Makers of sputtering, evaporation and implant tools need a clean high-vacuum pump that leaves no oil near the wafer. They want a cryopump, which holds gas on very cold surfaces. It hangs inlet-up under a gate valve and runs day and night from a separate helium compressor. When full, it is warmed, purged with nitrogen at up to 65 °C, roughed and cooled again. Melt water then lies inside, up to 0.2 litre.

Wearing parts must be renewable on the tool with the vacuum vessel left closed. Lead is not allowed. The compressor also feeds the drive with two-phase 140 V, fused at 2 A.

| Item | Target or limit |
|---|---|
| Volume | 300 a year |
| Factory cost | 6,000 euros at most |
| Inlet | 6 inch ANSI: 279.4 mm flange, eight 22 mm holes on 241.3 mm |
| Height below valve face | 580 mm at most |
| Reach from inlet axis, ports capped | 290 mm at most |
| Mass | 23 kg at most |
| Speed: water, air, hydrogen | at least 3,500, 1,300 and 2,000 L/s |
| Helium | 20 bar supply, 7 bar return, relief at 25 bar; pressure walls with a factor of 2 |
| Helium hoses | 1/2 inch self-sealing couplings, centres at least 55 mm apart; each bears 200 N downward |
| Vessel overpressure | vents by itself below 20 kPa gauge |
| Other ports | KF25 roughing, KF40 exhaust, 3/8 inch compression purge, 1/8 NPT gauge |
| Wearing parts | 10,000 hours |

**Design reasoning**

### What must be cold, and how much heat arrives

Water freezes at shield temperature, about 80 K. Air and argon need less than 20 K, and hydrogen must be adsorbed in charcoal at that temperature. So the pump needs two cold stages.

The vessel's 199.2 mm bore has 312 cm². Water vapour arrives at 14.7 L/s per cm², so 4,580 L/s is the ceiling and 3,500 is within reach.

Room-temperature radiation is 429 W/m². Through the shield's 186 mm mouth (0.0272 m²) at most 12 W enters. The nickel-plated outside adds perhaps 3 W. The first stage therefore needs about 15 W of useful cooling.

### Upright, because sideways is too long

The cold head measures about 470 mm from the drive's lower end to its cold tip. Laid sideways with the tip on the inlet axis, it would reach 470 mm against the 290 allowed. Upright, the vessel surrounds the cold finger and the whole pump is 521 mm high. The motor lies across, under the vessel.

### Letting air past the louver

A louver across the whole mouth would shade the cold array best. But louvers pass only about a quarter of the air: 272 cm² × 11.6 L/s × 0.25 = 790 L/s, well short of 1,300.

The louver is therefore about 121 mm across, just covering the 120 mm array. Round it stays an open way about 32 mm wide. Air passes there and reaches the array from the side. Five conical rings overlap and hide the array from above.

The array has a cap and seven tiers at 13.5 mm pitch. Charcoal is bonded under each tier, where water and air seldom reach it first, and so stays free for hydrogen. The tiers are riveted to a U-shaped carrier that hangs from the second station. Its two legs have 2 × 36 × 1.5 = 108 mm² of copper. At a cautious 1,000 W/mK, 1 W over 100 mm costs 0.9 K.

### A shield that carries the louver's heat

The shield is a 1.5 mm copper cup, nickel outside and black inside. Its wall section is about 880 mm². At 500 W/mK, 12 W down its 172 mm height costs 5 K. It stands 5.1 mm clear of the vessel. Indium foil fills each bolted thermal joint, and conical washers follow its creep.

### Sizing the cold finger

The displacers run in 45 and 22 mm bores with a 25 mm stroke at 72 cycles a minute. With 13 bar between supply and return:

- First stage: 30.3 cm³ × 1.3 MPa × 1.2 Hz = 47 W gross.
- Second stage: 9.5 cm³ × 1.3 MPa × 1.2 Hz = 15 W gross.

After losses I expect about 20 W and 5 W, still to be measured.

The cylinders are thin 304L tubes. The first, with a 1.5 mm wall, leaks about 5 W over its free 124 mm. At 25 bar its hoop stress is 2.5 × 22.5 / 1.5 = 38 MPa, against 170 MPa yield after brazing.

The first regenerator is copper mesh. Lead shot would suit the second, but is excluded. Rare-earth shot is better below 15 K, but the cost aim rules it out for an array that works at 10 to 20 K. Bismuth shot, 95 g, takes the place.

### Drive and valves

A crank with 12.5 mm throw moves a Scotch yoke. The worst rod force is taken as 150 N, so the torque is 150 × 0.0125 = 1.9 N m. The bought synchronous motor gives 2.4 N m.

A rotary disc valve would have fewer parts. But a 30 mm disc pressed on by 13 bar carries 920 N. At a friction of 0.1 and a 10 mm mean radius it adds 0.9 N m, which is too much for this motor. Two poppet valves, lifted about 1.1 mm by eccentrics and rockers, avoid that drag. The eccentrics are opposed and the rockers have lash, so one valve shuts before the other opens.

The yoke runs in carbon-filled PTFE bushes, since oil would freeze in the regenerators. Return gas passes through the crankcase and round the motor.

### Getting the drive out from below

Four long M5 screws under the crankcase free the drive together with both displacers. Four other screws hold the cold finger to the vessel, so the vacuum stays closed. A 30° nose on the displacer and a matching mouth at the first station guide a tip that hangs up to 6 mm aside.

### Hoses that pull, ice that melts

The supply pipe jogs 48.5 mm sideways. Run straight, it would touch the motor cover's rim and leave the couplings 30 mm apart; now they are 65 mm apart. Held only at its flange, the pipe would see 200 N × 157 mm / 161 mm³ = 195 MPa and bend. A stay on two cover screws therefore holds it, and both pipes are kept so short that each coupling ends 65 mm from its stay or block: 200 N × 65 mm / 161 mm³ = 81 MPa, a factor of 2.1. With 24 mm more, the supply pipe would see 111 MPa, a factor of only 1.5. With 5 mm more, the return pipe would just miss the factor of 2 as well.

The vessel's relief valve draws from a standpipe 60 mm above the floor, under a mesh thimble, so water and charcoal stay off its seat. A spring preload of about 5 N on a 21 mm seal circle opens it at 14 kPa.

### Making 300 a year

- **Copper shells** are spun. A draw-die set at perhaps 40,000 euros would add 130 euros to each pump in the first year. Spinning asks for open shapes and generous corner radii.
- **Tiers**, 2,100 a year, are laser-blanked, then pressed for rim and tabs.
- **Crankcase and valve plate** are milled from 6061 block, which is free of the pores through which a casting can leak helium. **Motor housing and cover** are turned.
- **Yoke** is investment cast, then nitrided and ground. Crank, eccentric and rockers are milled or turned, nitrided and ground.
- **Vessel parts** are 304L, TIG welded. The inlet's seal face is turned afterwards, because welding distorts it.
- **Cold finger** is vacuum brazed, then honed.

Motor, bearings, O-rings, couplings, connectors, sight glass, temperature diode, filters and regenerator fillings are bought.

### Order of assembly

1. Braze the cold finger; weld the vessel; braze the louver; rivet the array.
2. Build motor, crank and eccentric into the housing. Fit the yoke in the crankcase, then the motor. Wire the cover while it stands open, and close it.
3. Add the valve plate with valves and rockers, the sight glass and the helium pipes. Pin the displacers to the rod.
4. Bolt the vessel to the cold finger. Through the inlet fit mesh thimble, diode, shield, array and louver. Fit the relief valve from outside.
5. Slide the drive up into the cylinder, screw it on and fit the port caps.

### Check against the brief

- **Volume:** not shown; the processes suit 300 a year, but machine hours must be worked out.
- **Cost:** not costed; it must be before release, against 6,000 euros. Spinning, bismuth and a catalogue motor serve it.
- **Inlet and other ports:** met: 279.4 mm flange, eight 22 mm holes on 241.3 mm; KF25, KF40, 3/8 inch and 1/8 NPT.
- **Height:** met, 521 mm of 580.
- **Reach:** met, 240 mm of 290, at the return coupling's cap.
- **Mass:** met, 20.4 kg of 23.
- **Speeds:** to be tested. Estimates are 4,430, 1,510 and 2,720 L/s.
- **Helium pressure:** to be tested. Two bought valves relieve crankcase and cylinder at 25 bar. The first cylinder has a factor of 4.5. The four M6 case screws carry 3,140 N each, a factor of 2.9 in class 70. The soft copper stations, crankcase, valve plate, motor housing, motor cover and sight glass are still to be calculated for the factor of 2.
- **Couplings:** spacing met, 65 mm against 55. The hose load is met by calculation, with a factor of 2.1 in both pipes, and is to be tested.
- **Vessel venting:** to be tested, 14 kPa by calculation.
- **Wearing parts:** 10,000 hours means 43 million cycles and is to be tested. Renewal with the vessel closed is met, but needs about 300 mm free below the drive, which the buyer has yet to confirm.
- **Lead:** met in the regenerator; solder and the two brass helium relief valves must be ordered lead-free.
- **Power supply:** met, with 0.6 A at most in a lead, against the 2 A fuse.
- **No oil:** met; no part in the vacuum needs any, and the drive is sealed off in helium.
- **Purge at 65 °C:** not shown; charcoal epoxy and displacer seals must be tested at it.

Some weak spots stay open. The diode's contacts stand only 8 mm above the floor and 0.2 litre of melt water about 7 mm, so a slight tilt or more water would wet them; the connector needs a longer neck. Dirt on the relief seat leaks, so its O-ring must be wiped after regeneration, if the buyer agrees. Argon capacity isn't yet known and must be measured. Motor torque has a quarter in hand, which stiff seals could use up; if the measured rod force nears 192 N, a stronger motor is needed.

design.py (build123d, millimetres) builds the pieces and their assembly, and ends with product, the parts list, where each made piece names the folder of its shop programs. Its other words: bodies: what moves as one, the first standing still; joins: how the copies of a body hold; joints: a tree, each at 0 in the pose drawn; after: joints that move first; stops: copies that meet at the end of a range; loops: pins that close a linkage; followers: pushed along until they touch; springs: their two ends; order: each copy with the way it comes from, and how far; show: about six seconds of the product at work; stands: false if it is held, hung or bolted down; mounted: what a wall, door or bench holds; along: threaded on before the wire is fixed; part_of: the larger machine; yearly: how many are made in a year; spec: the ratings, loads, sizes and flows of such a product; harnesses: wires and cables with their ends, holds and runs, cut to length. Part 1 of 3:

FILE: design.py
from math import cos, hypot, radians, sin, sqrt, tan

from build123d import *


PITCH = {3: 0.5, 4: 0.7, 5: 0.8, 6: 1, 10: 1, 16: 1.5, 22: 1.5, 36: 1.5}
CLEAR = {3: 3.4, 4: 4.5, 5: 5.5, 6: 6.6}
BRAZE, PRESS, PLAY, END_PLAY = 0.1, 0.01, 0.05, 0.2  # three allowances on diameter, one on length
LEAD_IN, LEAD_SLOPE = 0.6, tan(radians(30))  # of mouths that a seal or a displacer enters
EDGE = 0.3  # chamfer of the cut edges that a hand meets
FOIL, CONICAL = 0.2, (7, 3.2, 0.6)  # indium foil, and the DIN 6796 washer that follows its creep
UP, DOWN, RIGHT, LEFT, FRONT, BACK = (0, 0, 1), (0, 0, -1), (1, 0, 0), (-1, 0, 0), (0, -1, 0), (0, 1, 0)


def on_circle(d, count, start=0):
    angles = [radians(start + 360 * i / count) for i in range(count)]
    return [(d / 2 * cos(a), d / 2 * sin(a)) for a in angles]


# Crankcase, about the crossing of rod and motor axes
AXIS_Z, CASE_LOW, CASE_TOP = 86, -50, 44
CASE_LEFT, CASE_STEP, CASE_RIGHT, CASE_NARROW, CASE_WIDE, CASE_CHAMFER, CASE_BLEND = -34, 12, 62, 84, 96, 8, 11
WELL_X, WELL_D, WELL_FLOOR = 14, 70, -32
BOSS_D, BOSS_END, PLUG_M, PLUG_THREAD, PLUG_COLLAR = 26, -78, 16, 16, 2
SIGHT_D, SIGHT_T, SIGHT_VIEW, WINDOW_D, NOTCH_W, NOTCH_Z = 62, 11, 38, 32, 7.6, 7
GLASS_D, GLASS_T, GLASS_SEAT, GLASS_SINK, GLASS_GAP, CUSHION_T = 45, 10, 45.4, 2.75, 0.25, 0.5  # DIN 7080 glass
GLASS_GLAND = (34, 42, 2)  # its O-ring lies on the outer wall, against the helium
GLASS_TOP = GLASS_T + GLASS_GAP - GLASS_SINK
SIGHT_SCREWS = on_circle(55, 4, 45)
SAFETY_AT, SAFETY_M, SAFETY_THREAD = (22, -CASE_WIDE / 2, 28), 10, 9  # helium relief valve of the return side
CASE_SCREWS = [(WELL_X + x, y) for x in (-28, 28) for y in (-36, 36)]
# Four screws from under the crankcase free the drive with its displacers; cylinder, arrays and vacuum stay as they are.
HEAD_SCREWS, HEAD_HOLE, HEAD_SINK = [(x, s * y) for x, y in ((-27, 31), (32, 41)) for s in (1, -1)], 5.8, (10, 42)
GUIDE_X, GUIDE_D, GUIDE_L, GUIDE_SINK = -14, 8, 48, 10  # a post that keeps the yoke square to the crank

# Motor housing and cover, along the motor axis from the crankcase
HOUSING_D, HOUSING_L, HOUSING_BORE, HOUSING_WALL, SPIGOT_D, SPIGOT_L = 100, 86, 75, 8, 60, 8
COVER_D, COVER_T, COVER_CIRCLE, FLUTE_W, FLUTE_R, FLUTE_FLOOR, FLUTE_END = 120, 8, 109, 15, 3.2, 40.5, 75
HOUSING_SCREWS, COVER_SCREWS = on_circle(90, 4, 45), on_circle(COVER_CIRCLE, 6)
MOTOR_D, MOTOR_L, NOSE_D, NOSE_L, SHAFT_D, DUCT_D = 72, 60, 28, 29, 10, 6
MOTOR_SCREWS, DUCTS = on_circle(42, 4, 45), on_circle(46, 4)
CHANNEL_R, CHANNEL_W, CHANNEL_ARC, CHANNEL_T = 29, 16, 20, 3  # lead the return helium from the ducts round the motor
SOCKET_AT, SOCKET_M, CONTACT_D, CONTACTS = -20, 16, 1.2, on_circle(7, 4, 135)
POWER_SHELL, DIODE_SHELL = 22.2, 15.9  # 7/8-20 and 5/8-24 UNEF: neither takes the other's cable
COVER_X = CASE_RIGHT + HOUSING_L
BACK_X = COVER_X + COVER_T

# Wiring room between motor and cover
LEAD_ROOM = HOUSING_L - SPIGOT_L - HOUSING_WALL - MOTOR_L
OUTLET_R, OUTLET_TURN, OUTLET_W, OUTLET_H = 27, 140, 8, 7  # the motor's own lead clamp, which lets the leads out sideways
P_CLIP_R, P_CLIP_TURN, P_CLIP_D, P_CLIP_W, P_CLIP_T, P_CLIP_REACH = 21, -110, 3.5, 10, 1.2, 10
P_CLIP_SCREW, EARTH_STUDS, COVER_THREAD = on_circle(2 * (P_CLIP_R + P_CLIP_REACH), 1, P_CLIP_TURN)[0], [(8, 12), (14, 0)], 10
TERMINAL_D, TERMINAL_T, TERMINAL_L, BARREL_D, BARREL_L = 8, 0.75, 11, 3.3, 4.8  # DIN 46234 ring terminal
LOCK_WASHER, PLAIN_WASHER = (7.6, 4.1, 0.9), (9, 4.3, 0.8)

# Crank, yoke and valves, from the rod's axis along the shaft
# The crank turns clockwise as seen through the sight glass; each valve opens about 20 degrees before dead centre.
THROW, CAM, LASH, CAM_LEAD = 12.5, 2.5, 0.2, 30
CRANK_AT = (-THROW * cos(radians(CAM_LEAD)), THROW * sin(radians(CAM_LEAD)))
RISE = THROW + CRANK_AT[0]  # of the displacers from their warm end, with both valves shut
DRIVE_BEARING, CAM_BEARING = (6, 10.2, 19, 6), (20, 23.8, 32, 7)  # 626 and 6804: bore, inner ring, outside, width
WEB_D, WEB_X, WEB_T, SHOULDER_D, PIN_SHOULDER, CRANK_END, HUB_END = 36, 5.5, 8, 23.5, 9, 22.5, 38.5
CLIP_D, CLIP_GROOVE, KEY, KEY_L, KEY_TOP, KEYWAY, KEYWAY_W = 5, 0.75, 3, 32, 6.2, 6.4, 3.02
SET_SCREWS, CRANK_PIN = (WEB_X + WEB_T / 2, HUB_END - 4), DRIVE_BEARING[0] + PRESS / 2
YOKE_W, YOKE_H, YOKE_T, SLOT_L, ROD_D, ROD_DOWN = 56, 35, 9, 46, 8, 62.5
BUSH_D, BUSH_L, BUSH_LIP, ROD_SEAL_D, ROD_SEAL_L, ROD_HOLE = 14, 16, 3, 10.7, 2.8, 8.5
ROD_GROUND = ROD_D - 2 * PLAY  # PTFE bushes close in as they warm
JAW_W, JAW_H, JAW_ROOT, JAW_END, JAW_GAP = 15, 7, -9, -17, GUIDE_D + 0.15  # the yoke's jaws on the guide post
INLET, EXHAUST = (18, 11), (27, -11)
# The pivot is level with the tappet's tip at half lift, so that the tip rises straight. Off its cam a rocker rests on its tail.
PIVOT_Y, PIVOT_D, PIVOT_RISE, PIVOT_BOSS, TAPPET_L, TAPPET_R = 21, 4, 14.5, 4.5, 12, 2.5
ROCKER_H, ROCKER_W, ROCKER_L, ROCKER_TAIL, ROCKER_FALL = 8, 7, 29, 8, 10
PIVOT_BUSH_D, PIVOT_BUSH_L, PIVOT_FLANGE_D, PIVOT_FLANGE_T = 5.5, 4, 9.5, 0.75
PIVOT_Z = AXIS_Z + CAM_BEARING[2] / 2 + PIVOT_RISE
PIVOTS = [(INLET[0], PIVOT_Y), (EXHAUST[0], -PIVOT_Y)]
BRACKET_D, BRACKET_T, POST_L, POST_W, FORK_W, FORK_H = 67, 5, 16, 9, ROCKER_W + 2 * PIVOT_FLANGE_T + 0.3, 11
BRACKET_SCREWS, EXHAUST_VENT = [(-10, 14), (-10, -14), (41, 0)], (EXHAUST[0] + 11.8, EXHAUST[1])
VALVE_D, VALVE_L, SEAT_D, STEM_D, POPPET_T, CHAMBER_D, CHAMBER_L, GAS_D = 14, 18, 6, 3, 2.5, 10.5, 12, 5
VALVE_GROOVES, VALVE_PORT, STEM_GLAND, VALVE_NOSE = (3, 15), 4, (5.4, 2), (9, 3.5)  # the two noses locate the bracket
VALVE_MOUTH, WAIST = 15.5, ((VALVE_L - GAS_D) / 2, (VALVE_L + GAS_D) / 2)  # the upper O-ring passes mouth and waist untouched
VALVE_SPRING = (7, 0.7, CHAMBER_L - POPPET_T)

# Valve plate, from its joint with the crankcase
PLATE_Z, PLATE_T, PLATE_HALF, PLATE_RIGHT, PLATE_CHAMFER, REGISTER = AXIS_Z + CASE_TOP, 30, 46, 60, 23, 3
LOW_PORT, HIGH_PORT, RISER_X, STOPPER, STOPPER_L, ANNULUS_D = VALVE_L / 2 - REGISTER, 21, 7, 6, 6.5, 21
CASE_SINK, RISER_D = (11, 6.5), 5.5  # counterbores and gas risers
CYLINDER_SAFETY_AT = (RISER_X, PLATE_HALF, PLATE_T / 2)  # relieves the gas that is shut in when a cold head stops
VALVE_Z = PLATE_Z - REGISTER
SEAT_Z, TAPPET_Z = VALVE_Z + VALVE_L, PIVOT_Z - 0.5 - TAPPET_L

# Helium pipes, 1/2 inch
PIPE_D, PIPE_WALL, PIPE_R, PIPE_BEND, PIPE_SOCKET, PIPE_PORT = 12.7, 2.1, 32, 55, 5, 7
SUPPLY_RUN, SUPPLY_JOG, SUPPLY_L, RETURN_L = 42, 48.5, 119, 27  # each coupling ends 65 from its stay or block
PAD_L, PAD_W, PAD_T, PAD_SCREWS = 34, 17, 8, [(0, 12), (0, -12)]
BLOCK_L, BLOCK_W, BLOCK_T, BLOCK_SCREWS, BLOCK_POCKET = 48, 28, 13, [(0, 20), (0, -20)], (15, 6.5)
BLOCK, RETURN_PORT, POCKET_AT, RETURN_RISE = Rot(0, 0, -30) * Pos(36, 0), -6, -2, 6  # its place on the cover, and three places on it
STAY_TURN, STAY_EYE, STAY_TOP, STAY_T, STAY_HOLE = 30, 6, (66, 3), 4, 5.8  # a saddle on two cover screws takes the hose's pull
SADDLE_R = hypot(PLATE_Z + HIGH_PORT - AXIS_Z, SUPPLY_JOG - INLET[1])
COUPLING_L, DUST_CAP_L, COUPLING_THREAD = 48, 30, (25.4, 1.27)  # 1-20 UNEF

# Cold finger
BORE_1, TUBE_1, BORE_2, TUBE_2, END_GAP = 45, 48, 22, 24, 1
WARM_Z, WARM_D, WARM_T, WARM_SEAT, WARM_H = PLATE_Z + PLATE_T, 134, 9, 10, 20
WARM_SCREWS = on_circle(122, 2, 62) + on_circle(122, 2, -62)
CAP_Z, CAP_BAND, CAP_LAND, CAP_L, CAP_M, SEAL_1_L = WARM_Z + SPIGOT_L + END_GAP + RISE, 10, 38, 26, 36, 4
CAP_PORTS, CAP_PORT_D, CAP_PLENUM, LARGE_PLENUM, SMALL_DUCT = on_circle(20, 4, 45), 4, (28, 1.5), 25, 10
LARGE_Z, LARGE_L, MESH_D, MESH_END, LARGE_THREAD = CAP_Z + CAP_BAND + SEAL_1_L, 121, 34.4, 100, 15
WAVE_D, WAVE_BORE, WAVE_T, STAGE_GAP = 16, 10.2, 0.2, 0.8  # a wave spring holds the stages apart on their pins
SMALL_Z, SMALL_L, SHOT_D, SHOT_START, SHOT_END, FILTER_T = LARGE_Z + LARGE_L + STAGE_GAP, 125, 17, 38, 113, 2
SEAL_2_AT, SEAL_2_L, SEAL_2_BORE, SEAL_2_GAP, EXPANDER, EXPANDER_ARC = 33, 4, 19, 1, (0.3, 3.8), 330
LINK_D, LINK_SOCKET, PIN_D, PIN_IN, PORT_D = 10, 12, 4, 6, 3
COLD_HEAD, TAPER_L, PLUG_DUCT = 6, 5, (11, 6)  # nose and mouth catch a small displacer that hangs 6 aside
TAPER = 2 * TAPER_L * LEAD_SLOPE
LARGE_PORTS, SMALL_PORTS, LINK_PIN = MESH_END + 3, (19, SHOT_END + 4), PIN_IN + STAGE_GAP / 2 - PLAY
ROOF_1 = round(LARGE_Z + LARGE_L + 2 * THROW - RISE + END_GAP, 2)
ROOF_2 = round(SMALL_Z + SMALL_L + COLD_HEAD + 2 * THROW - RISE + END_GAP, 2)
STATION_1_D, STATION_1_T, STATION_2_D, STATION_2_T, STATION_2_RIM = 62, 11, 44, 8, 7.5
SHIELD_SCREWS, ARRAY_SCREWS = on_circle(54, 6), on_circle(36, 4, 45)
SKIRT_1_D, SKIRT_1_L, SKIRT_2_D, SKIRT_2_L = TUBE_1 + 6, 26, TUBE_2 + 4, 30
DIODE_AT, DIODE_W, DIODE_T, DIODE_SEAT, DIODE_PLUG = (0, 18.2), 8, 4.5, 4, (12, 10)
DIODE_Z = ROOF_2 + STATION_2_T - STATION_2_RIM - FOIL
# The diode's lead passes under the shield in a groove of the first station, so that the shield comes off without it.
GROOVE_W, GROOVE_DEPTH, GROOVE_START, GROOVE_END, RUN_OUT_R, RUN_OUT_ARC, DIODE_LEAD_D = 2.5, 3, 16, 28, 5.5, 50, 1.8
YOKE_Z = AXIS_Z - THROW + RISE
ROD_UP, ROD_PIN = CAP_Z + CAP_BAND - YOKE_Z, CAP_Z + CAP_BAND / 2 - YOKE_Z

# Vessel
HEIGHT, FLANGE_D, FLANGE_T, FLANGE_CHAMFER, FLANGE_HOLE, FLANGE_HOLES = 521, 279.4, 11, 0.8, 22, on_circle(241.3, 8, 22.5)  # 6 inch ANSI
VESSEL_D, WALL_T, WALL_LAP, BASE_Z, BASE_T, BASE_BORE = 203.2, 2, 5, WARM_Z + WARM_T, 11, 64
WALL_Z = BASE_Z + BASE_T - WALL_LAP
WALL_L = HEIGHT - FLANGE_T + WALL_LAP - WALL_Z
PURGE_AT, CONNECTOR_AT, CONNECTOR_D, CONNECTOR_L = (0, -78), (-82, 0), 14, BASE_T + 8  # its contacts stand above the melt water
KEY_PIN_AT, KEY_PIN_D, KEY_PIN_L = (4, 0), 1.6, 8  # enters the diode's plug ahead of the contacts
GAUGE_AT, GAUGE_THREAD, GAUGE_PLUG_L = (-58, 58), (10.24, 0.941), 8  # 1/8 NPT, for a thermocouple gauge
TEE_Z, TEE_D, TEE_BORE, TEE_NIPPLE, TEE_THREAD = 92, 19, 15, 14, (14.29, 1.27)  # 3/8 inch compression end, 9/16-20
TEE_FLATS, TEE_COLLAR, TEE_FLOOR = 21, 6, 30
TEE_L, PURGE_D, PURGE_WALL, PURGE_SEAT, PURGE_L = BASE_Z + BASE_T - TEE_Z, 6.35, 0.9, 9.5, 265
ROUGH_Z, STUB_L, STUB_D, STUB_BORE = 131, 47, 18, 14
KF_D, KF_RIM, KF_RECESS, KF_DEPTH, KF_WEB, KF_SLOPE, CLAMP_TURN = 40, 3, 26.2, 2.5, 3.9, tan(radians(15)), 12  # KF25

# Vessel relief valve
RELIEF_AT, RELIEF_Z, RELIEF_TURN, ELBOW_D, ELBOW_WALL, ELBOW_R, ELBOW_RUN = (0, 78), 112, 20, 16, 2, 32, 60
STANDPIPE_Z, SCREEN_L, SCREEN_LAP, SCREEN_T = BASE_Z + BASE_T + 60, 50, 10, 0.5  # melt water and charcoal stay in the vessel
VENT_D, VENT_RECESS = 55, 41.2  # KF40: the exhaust line is clamped on over the valve
RELIEF_D, RELIEF_M, MOUNT_L, MOUNT_THREAD, RELIEF_HEAD, RELIEF_THREAD, GUIDE_END = 28, 22, 30, 12, 6, 9, 17
RELIEF_PORTS, RELIEF_PORT_D, RELIEF_STEM, RELIEF_GUIDE, RELIEF_LIFT, RELIEF_LAND, WASHER_T = on_circle(13.5, 6), 3.5, 4, 4.25, 2, 1.6, PLAIN_WASHER[2]
DOVETAIL, SPANNER_HOLE = (20.2, 18.6), 3
RELIEF_SPRING = (8.6, 0.6, GUIDE_END + RELIEF_LIFT - RELIEF_THREAD)
RELIEF_X, MOUNT_FLOOR, RELIEF_WAY = ELBOW_RUN + MOUNT_L, 5, Vector(RIGHT).rotate(Axis.Z, RELIEF_TURN)
BASE_PORTS, BASE_THREAD = [(TEE_D, PURGE_AT), (ELBOW_D, RELIEF_AT), (CONNECTOR_D, CONNECTOR_AT)], 6.5

# Shield and 80 K louver
COPPER_T, THIN_T = 1.5, 0.6
SHIELD_Z, SHIELD_R, SHIELD_HOLE, LOUVER_TOP = ROOF_1 + STATION_1_T + FOIL + COPPER_T, 93, 46, 515
SHIELD = [(SHIELD_HOLE / 2, 0), (SHIELD_R, 0), (SHIELD_R, LOUVER_TOP - SHIELD_Z)], 6  # inside line, corner radius
PURGE_HOLE = 11
# The rings overlap and hide the array from above; round them the gas has an open way into the shield.
RINGS, RING_START, RING_PITCH, RING_H, RING_FLARE = 5, 12, 10, 11.5, tan(radians(35))
LOUVER_CAP = [(0, 0), *[(RING_START - RING_PITCH + drop * RING_FLARE, drop - 3) for drop in (3, RING_H)]], 2
LOUVER_CONE = [(0, 0), (12, 0), (20, 10), (25, 10)], 2
BAR_Z, BAR_END, BAR_SPINE, BAR_H, FOOT_L, FOOT_W, FOOT_DROP, FOOT_HOLE = 497, 91.5, 5.5, 13, 10, 14, 5, 3.8
LUG_R, LUG_TURN, LUG_W, LUG_H = 87, 6, 12, 8
LUGS, FOOT_Z = on_circle(2 * LUG_R, 4, LUG_TURN), BAR_Z - FOOT_DROP

# 15 K array
ARRAY_R, TIER_FLAT, TIER_DROP, TIERS, TIER_PITCH, TIER_TOP = 60, 48, 10, 7, 13.5, 454
ARRAY_CAP = [(0, 0), (TIER_FLAT, 0), (ARRAY_R, 15)], 3
TIER = [(0, 0), (TIER_FLAT, 0), (ARRAY_R, TIER_DROP)], 3
CARRIER_Z, CARRIER_HALF, CARRIER_W, CARRIER_L = ROOF_2 + STATION_2_T + FOIL, 26.5, 36, 108
TAB_W, TAB_L, TAB_R, RIVET_D, RIVET_Y, RIVET_DROP, CHARCOAL_T = 24, 10, 1.5, 2.5, 6, 5, 2
TIER_WINDOW = (STATION_2_D + 3, 6)  # width, corner radius
TIER_Z = [TIER_TOP - i * TIER_PITCH for i in range(TIERS)]
CAP_SEAT = CARRIER_Z + COPPER_T + FOIL

# O-rings: bore, cord
O_RINGS = {"Inlet": (200, 3), "Base": (64, 2.5), "Case": (73, 2.5), "Glass": (36, 3), "Housing": (56, 2.5), "Cover": (71, 2.5),
           "Spigot": (41, 2.5), "Displacer": (38, 3), "Rod": (10.5, 2), "Plug": (17, 2), "Valve": (11.5, 1.5), "Stem": (3, 1.5),
           "Pipe": (9, 1.5), "Mount": (22.5, 1.5), "Poppet": (19, 2), "Mouth": (13, 1.5)}
INLET_GLAND = (204, 212.4, 2.25)  # its ring is stretched 2% and stays in, whichever way the pump is held
SPIGOT_GROOVE, SPIGOT_LEAD = (2, 3.4), 0.5  # depth and width; lead-in


# Features shared by the pieces

def rod(d, start, end, at=((0, 0),), mode=Mode.ADD):
    with Locations(*[(x, y, (start + end) / 2) for x, y in at]):
        Cylinder(d / 2, abs(end - start), mode=mode)


def bore(d, start, end, at=((0, 0),)):
    rod(d, start, end, at, Mode.SUBTRACT)


def hexagon(flats, start, end, mode=Mode.ADD):
    with BuildSketch(Plane.XY.offset(start)) as outline:
        RegularPolygon(flats / 2, 6, major_radius=False)
    extrude(outline.sketch, end - start, mode=mode)


def turned(*outline, mode=Mode.ADD):
    """Revolves an outline of (diameter, z)."""
    with BuildSketch(Plane.XZ) as half:
        Polygon(*[(d / 2, z) for d, z in outline], align=None)
    revolve(half.sketch, Axis.Z, mode=mode)


def facing(point, way, x_dir=UP):
    return Plane(point, x_dir, way).location


def level(points, z):
    return [(x, y, z) for x, y in points]


def drilled(d, depth, mouths, way):
    with Locations(*[Plane(mouth, z_dir=way) for mouth in mouths]):
        Cylinder(d / 2, depth, align=(Align.CENTER, Align.CENTER, Align.MIN), mode=Mode.SUBTRACT)


def tapped(m, depth, mouths, way):
    drilled(m, depth, mouths, way)
    drilled(m - PITCH[m], depth + 2.5 * PITCH[m], mouths, way)


def lead_in(d, mouths, way, width=LEAD_IN):
    with Locations(*[Plane(mouth, z_dir=way) for mouth in mouths]):
        Cone(d / 2 + width, d / 2, width / LEAD_SLOPE, align=(Align.CENTER, Align.CENTER, Align.MIN), mode=Mode.SUBTRACT)


def cross_hole(d, z, *angles):
    with Locations(*[Pos(0, 0, z) * Rot(0, 0, a) * Rot(0, 90, 0) for a in angles]):
        Cylinder(d / 2, BORE_1 + 1, mode=Mode.SUBTRACT)


def gland(name):
    """Inside diameter, outside diameter and depth of a face seal's groove."""
    inside, cord = O_RINGS[name]
    return inside, inside + 2.8 * cord, 0.76 * cord


def recess(name):
    """Diameter and depth of the counterbore for a small face seal."""
    inside, cord = O_RINGS[name]
    return inside + 2 * cord, 0.76 * cord


def face_groove(inside, outside, depth, place):
    with BuildSketch(place) as ring:
        Circle(outside / 2)
        Circle(inside / 2, mode=Mode.SUBTRACT)
    extrude(ring.sketch, -depth, mode=Mode.SUBTRACT)


def groove(root, d, start, end):
    turned((root, start), (d + 1, start), (d + 1, end), (root, end), mode=Mode.SUBTRACT)


def sealed_spigot(d, start, end):
    """A spigot with a lead-in, and a groove for a 2.5 cord."""
    (depth, width), middle, lead = SPIGOT_GROOVE, (start + end) / 2, SPIGOT_LEAD if end < start else -SPIGOT_LEAD
    turned((0, start), (d - PLAY, start), (d - PLAY, end + lead), (d - PLAY - 2 * SPIGOT_LEAD, end), (0, end))
    groove(d - 2 * depth, d, middle - width / 2, middle + width / 2)


def spin_line(points, radius):
    with BuildLine(mode=Mode.PRIVATE) as line:
        FilletPolyline(*points, radius=radius)
    return line.wire()


def spun(form, thickness, side=Side.RIGHT):
    """A shell that lies on the outside of its mandrel line."""
    with BuildSketch(Plane.XZ) as half:
        with BuildLine():
            add(spin_line(*form))
            offset(amount=thickness, side=side)
        make_face()
    revolve(half.sketch, Axis.Z)


def make_ring(d, inside, length):
    with BuildPart() as ring:
        rod(d, 0, length)
        if inside:
            bore(inside, 0, length)
    return ring.part


def make_pipe(d, wall, radius, *corners):
    with BuildPart() as pipe:
        with BuildLine() as path:
            FilletPolyline(*corners, radius=radius)
        with BuildSketch(Plane(corners[0], z_dir=Vector(corners[1]) - corners[0])):
            Circle(d / 2)
            Circle(d / 2 - wall, mode=Mode.SUBTRACT)
        sweep(path=path.wire())
    return pipe.part


def make_spring(d, wire, length):
    return make_ring(d, d - 2 * wire, length)


# Vessel and its ports

def make_inlet_flange():
    with BuildPart() as flange:
        rod(FLANGE_D, 0, FLANGE_T)
        chamfer(flange.edges().filter_by(GeomType.CIRCLE), FLANGE_CHAMFER)
        bore(VESSEL_D - 2 * WALL_T, 0, FLANGE_T)
        bore(VESSEL_D + 0.2, 0, WALL_LAP)
        bore(FLANGE_HOLE, 0, FLANGE_T, FLANGE_HOLES)
        chamfer(flange.edges(Select.LAST).group_by(Axis.Z)[0], EDGE)
        face_groove(*INLET_GLAND, Pos(0, 0, FLANGE_T))
        chamfer(flange.edges().group_by(Axis.Z)[-1].sort_by(SortBy.RADIUS)[:-1], EDGE)
    return flange.part


def make_vessel_wall():
    return make_ring(VESSEL_D, VESSEL_D - 2 * WALL_T, WALL_L)


def make_base_plate():
    with BuildPart() as base:
        rod(VESSEL_D, 0, BASE_T - WALL_LAP)
        chamfer(base.edges().sort_by(Axis.Z)[0], 1)
        rod(VESSEL_D - 2 * WALL_T - 0.2, 0, BASE_T)
        bore(BASE_BORE, 0, BASE_T)
        drilled(*gland("Base")[1:], [(0, 0, 0)], UP)
        bore(GAUGE_THREAD[0], 0, BASE_T, [GAUGE_AT])
        for d, at in BASE_PORTS:
            bore(d + BRAZE, 0, BASE_T, [at])
        tapped(5, BASE_THREAD, level(WARM_SCREWS, 0), UP)
    return base.part


def make_purge_tee():
    thread = TEE_THREAD[0]
    with BuildPart() as tee:
        turned((0, 0), (thread - 1.6, 0), (thread, 0.8), (thread, TEE_NIPPLE), (TEE_D, TEE_NIPPLE), (TEE_D, TEE_L), (0, TEE_L))
        hexagon(TEE_FLATS, TEE_NIPPLE, TEE_NIPPLE + TEE_COLLAR)
        groove(thread - 2, thread, TEE_NIPPLE - 3, TEE_NIPPLE)
        turned((0, 0), (11.4, 0), (9.6, 2.5), (9.6, PURGE_SEAT), (0, PURGE_SEAT), mode=Mode.SUBTRACT)  # ferrule cone and tube seat
        bore(PURGE_D + BRAZE, 0, TEE_L)
        bore(TEE_BORE, TEE_FLOOR, TEE_L)
        drilled(STUB_BORE, TEE_D, [(0, 0, ROUGH_Z - TEE_Z)], FRONT)
    return tee.part


def make_purge_tube():
    return make_ring(PURGE_D, PURGE_D - 2 * PURGE_WALL, PURGE_L)


def kf_flange(neck, length):
    turned((0, 0), (KF_D, 0), (KF_D, KF_RIM), (neck, KF_RIM + KF_SLOPE * (KF_D - neck) / 2), (neck, length), (0, length))
    bore(KF_RECESS, 0, KF_DEPTH)


def make_roughing_stub():
    with BuildPart() as stub:
        kf_flange(STUB_D, STUB_L - 5)
        bore(STUB_BORE, 0, STUB_L)
        cross_hole(TEE_D, STUB_L, 0)  # saddle on the tee
    return stub.part


def relief_point(x):
    return Vector(*RELIEF_AT, RELIEF_Z) + RELIEF_WAY * (RELIEF_X + x)


def make_relief_elbow():
    return make_pipe(ELBOW_D, ELBOW_WALL, ELBOW_R, (0, 0, STANDPIPE_Z - RELIEF_Z), (0, 0, 0), (ELBOW_RUN, 0, 0))


def make_relief_mount():
    face = MOUNT_L + KF_DEPTH
    with BuildPart() as mount:
        turned((0, -PIPE_SOCKET), (ELBOW_D + 5, -PIPE_SOCKET), (ELBOW_D + 5, 0), (RELIEF_D, 3.5),
               (RELIEF_D, face - KF_RIM - KF_SLOPE * (VENT_D - RELIEF_D) / 2), (VENT_D, face - KF_RIM), (VENT_D, face), (0, face))
        bore(VENT_RECESS, MOUNT_L, face)
        chamfer(mount.edges().filter_by(GeomType.CIRCLE).group_by(SortBy.RADIUS)[-1], EDGE)
        bore(ELBOW_D + BRAZE, -PIPE_SOCKET, 0)
        bore(ELBOW_D - 2 * ELBOW_WALL, 0, MOUNT_L)
        bore(RELIEF_M - 1.6, MOUNT_FLOOR, MOUNT_L)
        bore(RELIEF_M, MOUNT_L - MOUNT_THREAD, MOUNT_L)
        drilled(*recess("Mount"), [(0, 0, MOUNT_L)], DOWN)
    return mount.part


def make_relief_cap():
    with BuildPart() as cap:
        turned((0, -GUIDE_END), (6.8, -GUIDE_END), (6.8, -RELIEF_THREAD), (RELIEF_M - 2, -RELIEF_THREAD), (RELIEF_M, 1 - RELIEF_THREAD),
               (RELIEF_M, 0), (RELIEF_D, 0), (RELIEF_D, RELIEF_HEAD), (0, RELIEF_HEAD))
        groove(RELIEF_M - 2.2, RELIEF_M, -3, 0)
        bore(RELIEF_GUIDE, -GUIDE_END, RELIEF_HEAD)
        bore(RELIEF_PORT_D, -RELIEF_THREAD, RELIEF_HEAD, RELIEF_PORTS)
        drilled(SPANNER_HOLE, SPANNER_HOLE, [(-RELIEF_D / 2, 0, RELIEF_HEAD / 2)], RIGHT)  # DIN 1810 B hook spanner
    return cap.part


def make_relief_poppet():
    clip = -RELIEF_HEAD - GUIDE_END - RELIEF_LIFT - WASHER_T
    with BuildPart() as poppet:
        rod(RELIEF_D - 2, RELIEF_LAND, 4.5)
        chamfer(poppet.edges().sort_by(Axis.Z)[-1], 0.8)
        turned((0, 0), (DOVETAIL[0], 0), (DOVETAIL[1], RELIEF_LAND), (0, RELIEF_LAND))  # keeps the O-ring on, and is its metal stop
        rod(RELIEF_STEM, clip - 2.5, 0)
        groove(3.2, RELIEF_STEM, clip - 0.65, clip)
    return poppet.part


# Shield, louver and array

def make_shield():
    with BuildPart() as shield:
        spun(SHIELD, COPPER_T)
        chamfer(shield.edges().filter_by(GeomType.CIRCLE).group_by(Axis.Z)[-1], EDGE)
        for d, at in (CLEAR[3], SHIELD_SCREWS), (PURGE_HOLE, [PURGE_AT]):
            bore(d, -COPPER_T, 0, at)
    return shield.part


def make_shield_lug():
    with BuildPart() as lug:
        with BuildSketch():
            with Locations((1, 0)):
                Rectangle(2 * (SHIELD_R - LUG_R) + 1, LUG_W)
            with Locations((-LUG_R, 0)):
                Circle(SHIELD_R - BRAZE / 2, mode=Mode.INTERSECT)
        extrude(amount=LUG_H)
        bore(3, 0, LUG_H)
    return lug.part


def bar_outline(upper):
    """A louver bar from the side: a tooth under each ring, and a half-lap in the middle."""
    rise, edge = LOUVER_TOP - BAR_Z, [(0, 0), (0, BAR_H)]
    for i in range(-1, RINGS):
        flank = RING_START + i * RING_PITCH + rise * RING_FLARE
        tip = flank - BAR_H * RING_FLARE
        edge += [(tip - 2, BAR_SPINE), (tip - 2, BAR_H)] * (i >= 0) + [(tip, BAR_H), (flank - BAR_SPINE * RING_FLARE, BAR_SPINE)]
    with BuildSketch(mode=Mode.PRIVATE) as side:
        Polygon(*reversed(edge + [(BAR_END, BAR_SPINE), (BAR_END, 0)]), align=None)
        mirror(about=Plane.YZ)
        with Locations((0, 0 if upper else BAR_H)):
            Rectangle(COPPER_T + 0.15, BAR_H, mode=Mode.SUBTRACT)
    return side.sketch


def make_louver_bar(upper):
    half = COPPER_T / 2
    with BuildPart() as bar:
        extrude(Plane.XZ * bar_outline(upper), half, both=True)
        for turn in 0, 180:
            with BuildSketch(Rot(0, 0, turn) * Plane.YZ.offset(BAR_END - FOOT_L / 2).location) as foot:
                Polygon((-half, 0), (-half, -FOOT_DROP), (FOOT_W, -FOOT_DROP), (FOOT_W, COPPER_T - FOOT_DROP),
                        (half, COPPER_T - FOOT_DROP), (half, 0), align=None)
                fillet(foot.vertices().sort_by_distance((half, COPPER_T - FOOT_DROP))[0], COPPER_T)
                fillet(foot.vertices().sort_by_distance((-half, -FOOT_DROP))[0], 2 * COPPER_T)
            extrude(amount=FOOT_L / 2, both=True)
        bore(FOOT_HOLE, -FOOT_DROP, 0, LUGS[::2])
    return bar.part


def ring_form(i):
    top = RING_START + i * RING_PITCH
    return [(top - 1.5, 0), (top, 0), (top + RING_H * RING_FLARE, RING_H)], 2 * THIN_T


def make_louver_shell(form):
    with BuildPart() as shell:
        spun(form, THIN_T)
    return shell.part


def make_louver_ring(i):
    with BuildPart() as ring:
        spun(ring_form(i), THIN_T)
        chamfer(ring.faces().sort_by(Axis.Z)[0].inner_wires()[0].edges(), EDGE)  # the lip that faces the inlet
    return ring.part


def make_array_cap():
    with BuildPart() as cap:
        spun(ARRAY_CAP, THIN_T)
        bore(CLEAR[3], -THIN_T, 0, ARRAY_SCREWS)
    return cap.part


def make_array_carrier():
    with BuildPart() as carrier:
        with BuildSketch(Plane.XZ):
            with Locations((0, -CARRIER_L)):
                RectangleRounded(2 * CARRIER_HALF, 2 * (CARRIER_L + COPPER_T), 2 * COPPER_T)
                RectangleRounded(2 * (CARRIER_HALF - COPPER_T), 2 * CARRIER_L, COPPER_T, mode=Mode.SUBTRACT)
        extrude(amount=CARRIER_W / 2, both=True)
        split(bisect_by=Plane.XY.offset(-CARRIER_L))
        bore(CLEAR[3], 0, COPPER_T, ARRAY_SCREWS)
        for s in 1, -1:
            drilled(RIVET_D + 0.2, CARRIER_HALF, [(0, s * RIVET_Y, z - RIVET_DROP - CARRIER_Z) for z in TIER_Z], (s, 0, 0))
    return carrier.part


def make_tier():
    root = CARRIER_HALF + THIN_T + TAB_R
    with BuildPart() as tier:
        spun(TIER, THIN_T)
        rod(2 * ARRAY_R, -THIN_T, TIER_DROP, mode=Mode.INTERSECT)  # trimmed in the die
        with BuildSketch():  # passes over the second station
            RectangleRounded(2 * root, *TIER_WINDOW)
        extrude(amount=-THIN_T, mode=Mode.SUBTRACT)
        with BuildSketch(Plane.XZ) as tabs:
            with Locations((root, TAB_R)):
                Circle(TAB_R + THIN_T)
                Circle(TAB_R, mode=Mode.SUBTRACT)
                Rectangle(TAB_L, TAB_L, align=Align.MAX, mode=Mode.INTERSECT)
            with Locations((CARRIER_HALF, TAB_R)):
                Rectangle(THIN_T, TAB_L - TAB_R, align=Align.MIN)
            mirror(about=Plane.YZ)
        extrude(amount=TAB_W / 2, both=True)
        for s in 1, -1:
            drilled(RIVET_D + 0.2, root, [(0, -s * RIVET_Y, RIVET_DROP)], (s, 0, 0))
    return tier.part


# Cold finger

def make_warm_flange():
    with BuildPart() as flange:
        turned((BORE_1 + 1, 0), (WARM_D - 1, 0), (WARM_D, 0.5), (WARM_D, WARM_T), (BASE_BORE - 0.2, WARM_T), (BASE_BORE - 0.2, WARM_T + 3),
               (TUBE_1 + 5, WARM_H), (TUBE_1 + BRAZE, WARM_H), (TUBE_1 + BRAZE, WARM_SEAT), (BORE_1, WARM_SEAT), (BORE_1, 1.5))
        bore(CLEAR[5], 0, WARM_T, WARM_SCREWS)
        bore(5, 0, WARM_T, HEAD_SCREWS)
    return flange.part


def make_first_cylinder():
    return make_ring(TUBE_1, BORE_1, ROOF_1 - WARM_Z - WARM_SEAT)


def make_second_cylinder():
    return make_ring(TUBE_2, BORE_2, ROOF_2 - ROOF_1 - 2 * TAPER_L)


def groove_line():
    """The centre of the lead groove's round floor, which falls away at the rim."""
    z = STATION_1_T - GROOVE_DEPTH + GROOVE_W / 2
    with BuildLine(Plane.YZ, mode=Mode.PRIVATE) as line:
        Line((GROOVE_START, z), (GROOVE_END, z))
        CenterArc((GROOVE_END, z - RUN_OUT_R), RUN_OUT_R, 90, -RUN_OUT_ARC)
    return line.wire()


def make_first_station():
    line = groove_line()
    with BuildPart() as station:
        turned((TUBE_1 + BRAZE, -SKIRT_1_L), (SKIRT_1_D, -SKIRT_1_L), (SKIRT_1_D, 1), (STATION_1_D, 1), (STATION_1_D, STATION_1_T),
               (TUBE_2 + BRAZE, STATION_1_T), (TUBE_2 + BRAZE, TAPER_L), (BORE_2, TAPER_L), (BORE_2 + TAPER, 0), (TUBE_1 + BRAZE, 0))
        tapped(3, 7.2, level(SHIELD_SCREWS, STATION_1_T), DOWN)
        with BuildSketch(facing(line @ 0, BACK)):
            SlotCenterPoint((GROOVE_DEPTH, 0), (0, 0), GROOVE_W)
        sweep(path=line, mode=Mode.SUBTRACT)
        drilled(GROOVE_W, GROOVE_DEPTH, [line @ 0], UP)
        with Locations(line @ 0):
            Sphere(GROOVE_W / 2, mode=Mode.SUBTRACT)
    return station.part


def make_second_station():
    with BuildPart() as station:
        rod(SKIRT_2_D, -SKIRT_2_L, STATION_2_T)
        rod(STATION_2_D, STATION_2_T - STATION_2_RIM, STATION_2_T)
        bore(TUBE_2 + BRAZE, -SKIRT_2_L, -TAPER_L)
        turned((0, -TAPER_L), (BORE_2, -TAPER_L), (BORE_2 - TAPER, 0), (0, 0), mode=Mode.SUBTRACT)  # follows the displacer's nose
        bore(3, 0, STATION_2_T, ARRAY_SCREWS)
        bore(CLEAR[3], 0, STATION_2_T, [DIODE_AT])
        extrude(Pos(0, 0, DIODE_SEAT) * notch_outline(*DIODE_AT), STATION_2_T, dir=UP, mode=Mode.SUBTRACT)  # the diode's screw faces the inlet
    return station.part


def make_displacer_cap():  # drive collar and cap in one
    seat = CAP_BAND + SEAL_1_L
    with BuildPart() as cap:
        turned((0, 0), (BORE_1 - 1.6, 0), (BORE_1 - 0.6, 0.5), (BORE_1 - 0.6, CAP_BAND), (CAP_LAND, CAP_BAND), (CAP_LAND, seat),
               (CAP_M, seat), (CAP_M, CAP_L - 1), (CAP_M - 2, CAP_L), (0, CAP_L))
        groove(CAP_M - 2.4, CAP_M, seat, seat + 3)
        drilled(*CAP_PLENUM, [(0, 0, CAP_L)], DOWN)  # spreads the gas under the mesh
        bore(ROD_D, 0, CAP_L)
        bore(CAP_PORT_D, 0, CAP_L, CAP_PORTS)
        cross_hole(PIN_D, CAP_BAND / 2, 0)
    return cap.part


def make_large_displacer():
    with BuildPart() as body:
        rod(BORE_1 - 0.4, 0, LARGE_PORTS)  # a closer fit would shuttle heat down the wall
        rod(BORE_1 - 1, LARGE_PORTS, LARGE_L)  # cold gas sweeps the station's wall in this gap
        groove(BORE_1 - 3, BORE_1, LARGE_PORTS - 2, LARGE_PORTS + 2)
        bore(CAP_M, 0, LARGE_THREAD)
        bore(MESH_D, 0, MESH_END)
        bore(LARGE_PLENUM, 0, LARGE_PORTS + 2)
        bore(LINK_D, LARGE_L - LINK_SOCKET, LARGE_L)
        cross_hole(PORT_D, LARGE_PORTS, 0, 90)
        cross_hole(PIN_D, LARGE_L - PIN_IN, 0)
    return body.part


def make_small_displacer():
    with BuildPart() as body:
        rod(BORE_2 - 1, 0, SMALL_L)
        rod(BORE_2 - 0.2, SMALL_PORTS[0] + 2, SMALL_PORTS[1] - 2)
        groove(SEAL_2_BORE - 1, BORE_2, SEAL_2_AT - SEAL_2_L / 2, SEAL_2_AT + SEAL_2_L / 2)
        bore(LINK_D, 0, LINK_SOCKET)
        bore(SMALL_DUCT, SMALL_PORTS[0] - 2, SMALL_L)
        bore(SHOT_D, SHOT_START, SMALL_L)
        for z in SMALL_PORTS:
            cross_hole(PORT_D, z, 0, 90)
        cross_hole(PIN_D, PIN_IN, 90)
    return body.part


def make_cold_plug():
    rim, port = SHOT_END - SMALL_L, SMALL_PORTS[1] - SMALL_L
    with BuildPart() as plug:
        turned((0, 0), (BORE_2 - 1, 0), (BORE_2 - 1, COLD_HEAD - TAPER_L), (BORE_2 - 1 - TAPER, COLD_HEAD), (0, COLD_HEAD))
        rod(SHOT_D - 0.1, rim, 0)  # its rim bears the filter disc all round
        groove(SHOT_D - 2.5, SHOT_D, port - 2, port + 2)
        drilled(*PLUG_DUCT, [(0, 0, rim)], UP)
        cross_hole(PORT_D, port, 0, 90)
    return plug.part


def make_trunnion():
    with BuildPart() as link:
        rod(LINK_D - 2 * PLAY, -LINK_SOCKET, LINK_SOCKET)
        chamfer(link.edges().filter_by(GeomType.CIRCLE), 0.5)
        cross_hole(PIN_D + 0.1, -LINK_PIN, 0)
        cross_hole(PIN_D + 0.1, LINK_PIN, 90)
    return link.part


def make_first_seal():
    return make_ring(BORE_1, CAP_LAND + 5, SEAL_1_L - 2 * PLAY)


def make_second_seal():  # one of two rings, each of which covers the other's gap
    with BuildPart() as seal:
        add(make_ring(BORE_2, SEAL_2_BORE, SEAL_2_L / 2 - PLAY))
        with Locations((BORE_2 / 2, 0)):
            Box(BORE_2 / 2, SEAL_2_GAP, 2 * SEAL_2_L, mode=Mode.SUBTRACT)
    return seal.part


def make_expander():
    with BuildPart() as ring:
        with BuildSketch(Plane.XZ), Locations(((SEAL_2_BORE - EXPANDER[0]) / 2, 0)):
            Rectangle(*EXPANDER)
        revolve(axis=Axis.Z, revolution_arc=EXPANDER_ARC)
    return ring.part


# Drive

def case_outline():
    narrow, wide = CASE_NARROW / 2, CASE_WIDE / 2
    toe = CASE_STEP - sqrt(CASE_BLEND ** 2 - (CASE_BLEND - wide + narrow) ** 2)
    with BuildSketch(mode=Mode.PRIVATE) as plan:
        with BuildLine():
            Polyline((CASE_RIGHT, 0), (CASE_RIGHT, wide), (CASE_STEP, wide))
            RadiusArc((CASE_STEP, wide), (toe, narrow), CASE_BLEND)
            Polyline((toe, narrow), (CASE_LEFT + CASE_CHAMFER, narrow), (CASE_LEFT, narrow - CASE_CHAMFER), (CASE_LEFT, 0))
            mirror(about=Plane.XZ)
        make_face()
        chamfer(plan.vertices().group_by(Axis.X)[-1], EDGE)
    return plan.sketch


def make_crankcase():
    with BuildPart() as case:
        extrude(Pos(0, 0, CASE_LOW) * case_outline(), CASE_TOP - CASE_LOW, dir=UP)
        rod(BOSS_D, BOSS_END, CASE_LOW)
        bore(WELL_D, WELL_FLOOR, CASE_TOP, [(WELL_X, 0)])
        face_groove(*gland("Case"), Pos(WELL_X, 0, CASE_TOP))
        tapped(6, 14, level(CASE_SCREWS, CASE_TOP), DOWN)
        bore(HEAD_HOLE, CASE_LOW, CASE_TOP, HEAD_SCREWS)
        drilled(*HEAD_SINK, level(HEAD_SCREWS, CASE_LOW), UP)
        drilled(GUIDE_D, GUIDE_SINK + 1, [(GUIDE_X, 0, WELL_FLOOR)], DOWN)
        # lower guide
        bore(ROD_HOLE, BOSS_END, WELL_FLOOR)
        bore(BUSH_D, BOSS_END, WELL_FLOOR - BUSH_LIP)
        bore(PLUG_M, BOSS_END, BOSS_END + PLUG_THREAD)
        drilled(*recess("Plug"), [(0, 0, BOSS_END)], UP)
        # motor seat
        drilled(SPIGOT_D, CASE_RIGHT - WELL_X - 12, [(CASE_RIGHT, 0, 0)], LEFT)
        lead_in(SPIGOT_D, [(CASE_RIGHT, 0, 0)], LEFT, 2 * SPIGOT_LEAD)
        tapped(5, 10, [(CASE_RIGHT, y, z) for y, z in HOUSING_SCREWS], LEFT)
        # window
        drilled(WINDOW_D, -CASE_LEFT, [(CASE_LEFT, 0, 0)], RIGHT)
        drilled(GLASS_SEAT, GLASS_SINK, [(CASE_LEFT, 0, 0)], RIGHT)
        face_groove(*GLASS_GLAND, facing((CASE_LEFT + GLASS_SINK, 0, 0), LEFT))
        tapped(4, 10.5, [(CASE_LEFT, y, z) for y, z in SIGHT_SCREWS], RIGHT)
        # helium relief port
        drilled(SAFETY_M, SAFETY_THREAD, [SAFETY_AT], BACK)
        drilled(SAFETY_M - PITCH[SAFETY_M], CASE_WIDE / 4, [SAFETY_AT], BACK)
    return case.part


def plate_outline():
    with BuildSketch(mode=Mode.PRIVATE) as plan:
        with Locations((-PLATE_HALF, 0)):
            Rectangle(PLATE_HALF + PLATE_RIGHT, 2 * PLATE_HALF, align=(Align.MIN, Align.CENTER))
        chamfer(plan.vertices().group_by(Axis.X)[0], PLATE_CHAMFER)
        chamfer(plan.vertices().group_by(Axis.X)[-1], 6)
    return plan.sketch


def make_valve_plate():
    with BuildPart() as plate:
        extrude(plate_outline(), PLATE_T)
        rod(WELL_D - PLAY, -REGISTER, 0, [(WELL_X, 0)])
        sealed_spigot(BORE_1, PLATE_T, PLATE_T + SPIGOT_L)
        bore(ROD_HOLE, 0, PLATE_T + SPIGOT_L)
        drilled(BUSH_D, BUSH_L + ROD_SEAL_L, [(0, 0, -REGISTER)], UP)
        lead_in(BUSH_D, [(0, 0, -REGISTER)], UP)
        drilled(VALVE_MOUTH, WAIST[1], level([INLET, EXHAUST], -REGISTER), UP)
        lead_in(VALVE_MOUTH, level([INLET], -REGISTER), UP)
        drilled(VALVE_D, VALVE_L, level([INLET, EXHAUST], -REGISTER), UP)
        lead_in(VALVE_D, level([INLET, EXHAUST], WAIST[1] - REGISTER), UP)
        drilled(CHAMBER_D, VALVE_L + CHAMBER_L, level([INLET, EXHAUST], -REGISTER), UP)
        drilled(GAS_D, PLATE_RIGHT - INLET[0], [(PLATE_RIGHT, INLET[1], HIGH_PORT)], LEFT)  # supply, over the inlet poppet
        bore(ANNULUS_D, LOW_PORT - GAS_D / 2, LOW_PORT + GAS_D / 2, [INLET, EXHAUST])  # collects the gas under each seat
        for y, z in (INLET[1], LOW_PORT - 2), (EXHAUST[1], HIGH_PORT - 3):  # risers to the cylinder
            bore(RISER_D, z, PLATE_T + SPIGOT_L, [(RISER_X, y)])
        for d, depth in (GAS_D, PLATE_RIGHT - RISER_X), (STOPPER, STOPPER_L + 1):  # plugged gallery, over the exhaust poppet
            drilled(d, depth, [(PLATE_RIGHT, EXHAUST[1], HIGH_PORT)], LEFT)
        bore(GAS_D + 1, -REGISTER, LOW_PORT + 3, [EXHAUST_VENT])  # exhaust into the crankcase
        tapped(SAFETY_M, SAFETY_THREAD, [CYLINDER_SAFETY_AT], FRONT)
        drilled(VALVE_PORT, PLATE_HALF - INLET[1], [CYLINDER_SAFETY_AT], FRONT)
        with Locations(*level(CASE_SCREWS, PLATE_T)):
            CounterBoreHole(CLEAR[6] / 2, CASE_SINK[0] / 2, CASE_SINK[1])
        bore(HEAD_HOLE, 0, PLATE_T, HEAD_SCREWS)
        tapped(4, 8.5, level(BRACKET_SCREWS, -REGISTER), UP)
        tapped(4, 9.5, [(PLATE_RIGHT, INLET[1] + y, HIGH_PORT) for _, y in PAD_SCREWS], LEFT)
    return plate.part


def flute_outline():
    with BuildSketch(mode=Mode.PRIVATE) as plan:
        RectangleRounded(FLUTE_END - HOUSING_WALL, FLUTE_W, FLUTE_R)
    return plan.sketch


def channel_lines():
    return [Edge.make_circle(CHANNEL_R, start_angle=a - CHANNEL_ARC, end_angle=a + CHANNEL_ARC) for a in range(0, 360, 90)]

def make_motor_housing():
    with BuildPart() as housing:
        rod(HOUSING_D, 0, HOUSING_L)
        chamfer(housing.edges().sort_by(Axis.Z)[0], EDGE)
        rod(COVER_D, HOUSING_L - COVER_T, HOUSING_L)
        chamfer(housing.edges().filter_by(GeomType.CIRCLE).group_by(SortBy.RADIUS)[-1], 0.5)
        sealed_spigot(SPIGOT_D, 0, -SPIGOT_L)
        bore(HOUSING_BORE, HOUSING_WALL, HOUSING_L)
        turned((0, HOUSING_L), (HOUSING_BORE + 1, HOUSING_L), (HOUSING_BORE, HOUSING_L - 1.5), mode=Mode.SUBTRACT)
        bore(NOSE_D, -SPIGOT_L, HOUSING_WALL)
        bore(DUCT_D, -SPIGOT_L, HOUSING_WALL, DUCTS)
        with BuildSketch(Plane.XY.offset(HOUSING_WALL)):
            for arc in channel_lines():
                SlotArc(arc, CHANNEL_W)
        extrude(amount=-CHANNEL_T, mode=Mode.SUBTRACT)
        bore(CLEAR[4], -SPIGOT_L, HOUSING_WALL, MOTOR_SCREWS)
        with BuildSketch(*[facing((x, y, (HOUSING_WALL + FLUTE_END) / 2), (x, y, 0)) for x, y in on_circle(2 * FLUTE_FLOOR, 4, 45)]):
            add(flute_outline())  # flutes for the screws and their key
        extrude(amount=HOUSING_D / 2 - FLUTE_FLOOR + 1, mode=Mode.SUBTRACT)
        bore(CLEAR[5], 0, HOUSING_WALL, HOUSING_SCREWS)
        bore(5, HOUSING_L - COVER_T, HOUSING_L, COVER_SCREWS)
    return housing.part


def make_motor_cover():
    with BuildPart() as cover:
        rod(COVER_D, 0, COVER_T)
        chamfer(cover.edges().filter_by(GeomType.CIRCLE), 0.5)
        sealed_spigot(HOUSING_BORE, 0, -SPIGOT_L)
        bore(CLEAR[5], 0, COVER_T, COVER_SCREWS)
        with Locations(BLOCK):
            bore(PIPE_PORT, -SPIGOT_L, COVER_T, [(RETURN_PORT, 0)])
            bore(4, 0, COVER_T, BLOCK_SCREWS)  # outside the spigot's seal
        bore(SOCKET_M, -SPIGOT_L, COVER_T, [(SOCKET_AT, 0)])
        drilled(*recess("Plug"), [(SOCKET_AT, 0, COVER_T)], DOWN)
        tapped(4, COVER_THREAD, level([*EARTH_STUDS, P_CLIP_SCREW], -SPIGOT_L), UP)  # blind: the cover stays tight
    return cover.part


def notch_outline(x, y):
    with BuildSketch(mode=Mode.PRIVATE) as plan:
        SlotCenterPoint((1.3 * x, 1.3 * y), (x, y), NOTCH_W)
    return plan.sketch


def make_sight_ring():
    with BuildPart() as ring:
        turned((GLASS_SEAT, 0), (SIGHT_D, 0), (SIGHT_D, SIGHT_T - 1), (SIGHT_D - 2, SIGHT_T), (SIGHT_VIEW + 2, SIGHT_T),
               (SIGHT_VIEW, SIGHT_T - 1), (SIGHT_VIEW, GLASS_TOP + CUSHION_T), (GLASS_SEAT, GLASS_TOP + CUSHION_T))
        bore(CLEAR[4], 0, SIGHT_T, SIGHT_SCREWS)
        with BuildSketch(Plane.XY.offset(NOTCH_Z)):
            for x, y in SIGHT_SCREWS:
                add(notch_outline(x, y))
        extrude(amount=SIGHT_T, mode=Mode.SUBTRACT)
    return ring.part


def make_guide_plug():
    top = WELL_FLOOR - BUSH_LIP - BUSH_L - END_PLAY - BOSS_END
    with BuildPart() as plug:
        turned((0, -PLUG_COLLAR), (BOSS_D - 2, -PLUG_COLLAR), (BOSS_D - 2, 0), (PLUG_M, 0), (PLUG_M, PLUG_THREAD - 4), (BUSH_D - 0.4, PLUG_THREAD - 2.8),
               (BUSH_D - 0.4, top), (0, top))
        groove(BUSH_D - 0.4, PLUG_M, 0, 3)
        hexagon(17, -AXIS_Z - BOSS_END, -PLUG_COLLAR)
        bore(ROD_D + 1, 0, top)
    return plug.part


def make_yoke(stock=0):
    with BuildPart() as yoke:
        rod(ROD_GROUND + 2 * stock, -ROD_DOWN, ROD_UP)
        chamfer(yoke.edges().filter_by(GeomType.CIRCLE), 0.6 + stock)
        with BuildSketch(Plane.YZ):
            RectangleRounded(YOKE_W, YOKE_H, 11)
        extrude(amount=YOKE_T / 2, both=True)
        with BuildSketch(Plane.YZ):
            SlotOverall(SLOT_L - 2 * stock, DRIVE_BEARING[2] + PLAY - 2 * stock)
        extrude(amount=YOKE_T, both=True, mode=Mode.SUBTRACT)
        with Locations((JAW_END, 0, -YOKE_H / 2)):
            Box(-JAW_END, JAW_W, JAW_H, align=(Align.MIN, Align.CENTER, Align.MIN))
            fillet(yoke.edges(Select.NEW).filter_by_position(Axis.X, -YOKE_T / 2, -YOKE_T / 2).filter_by_position(Axis.Z, 1 - YOKE_H / 2, 0), 0.8)
            Box(JAW_ROOT - JAW_END - stock, JAW_GAP - 2 * stock, JAW_H, align=(Align.MIN, Align.CENTER, Align.MIN), mode=Mode.SUBTRACT)
        with Locations((ROD_D / 2 - 0.8, 0, -YOKE_H / 2 - 1)):  # a flat vents the room under the guide rod
            Box(2, ROD_D, ROD_DOWN, align=(Align.MIN, Align.CENTER, Align.MAX), mode=Mode.SUBTRACT)
        if not stock:
            cross_hole(PIN_D, ROD_PIN, 0)
    return yoke.part


def make_yoke_guide():
    with BuildPart() as post:
        rod(GUIDE_D + PLAY, 0, GUIDE_L)
        chamfer(post.edges().filter_by(GeomType.CIRCLE), 0.8)
    return post.part


def keyed_bore(set_screw):
    bore(SHAFT_D, 0, HUB_END)
    Box(KEYWAY, KEYWAY_W, HUB_END, align=(Align.MIN, Align.CENTER, Align.MIN), mode=Mode.SUBTRACT)
    drilled(4, WEB_D, [(0, 0, set_screw)], RIGHT)


def make_crank():
    half, pin, cam = DRIVE_BEARING[3] / 2, [CRANK_AT], [(0, CAM)]
    with BuildPart() as crank:
        rod(WEB_D, WEB_X, WEB_X + WEB_T)
        rod(SHOULDER_D, WEB_X, INLET[0] - CAM_BEARING[3] / 2, cam)
        rod(CAM_BEARING[0] + PRESS, WEB_X, CRANK_END, cam)
        rod(PIN_SHOULDER, half, WEB_X, pin)
        rod(CRANK_PIN, -half, half, pin)
        rod(CLIP_D, -WEB_X, 0, pin)
        rod(CRANK_PIN, -WEB_X, -half - CLIP_GROOVE, pin)
        keyed_bore(SET_SCREWS[0])
    return crank.part
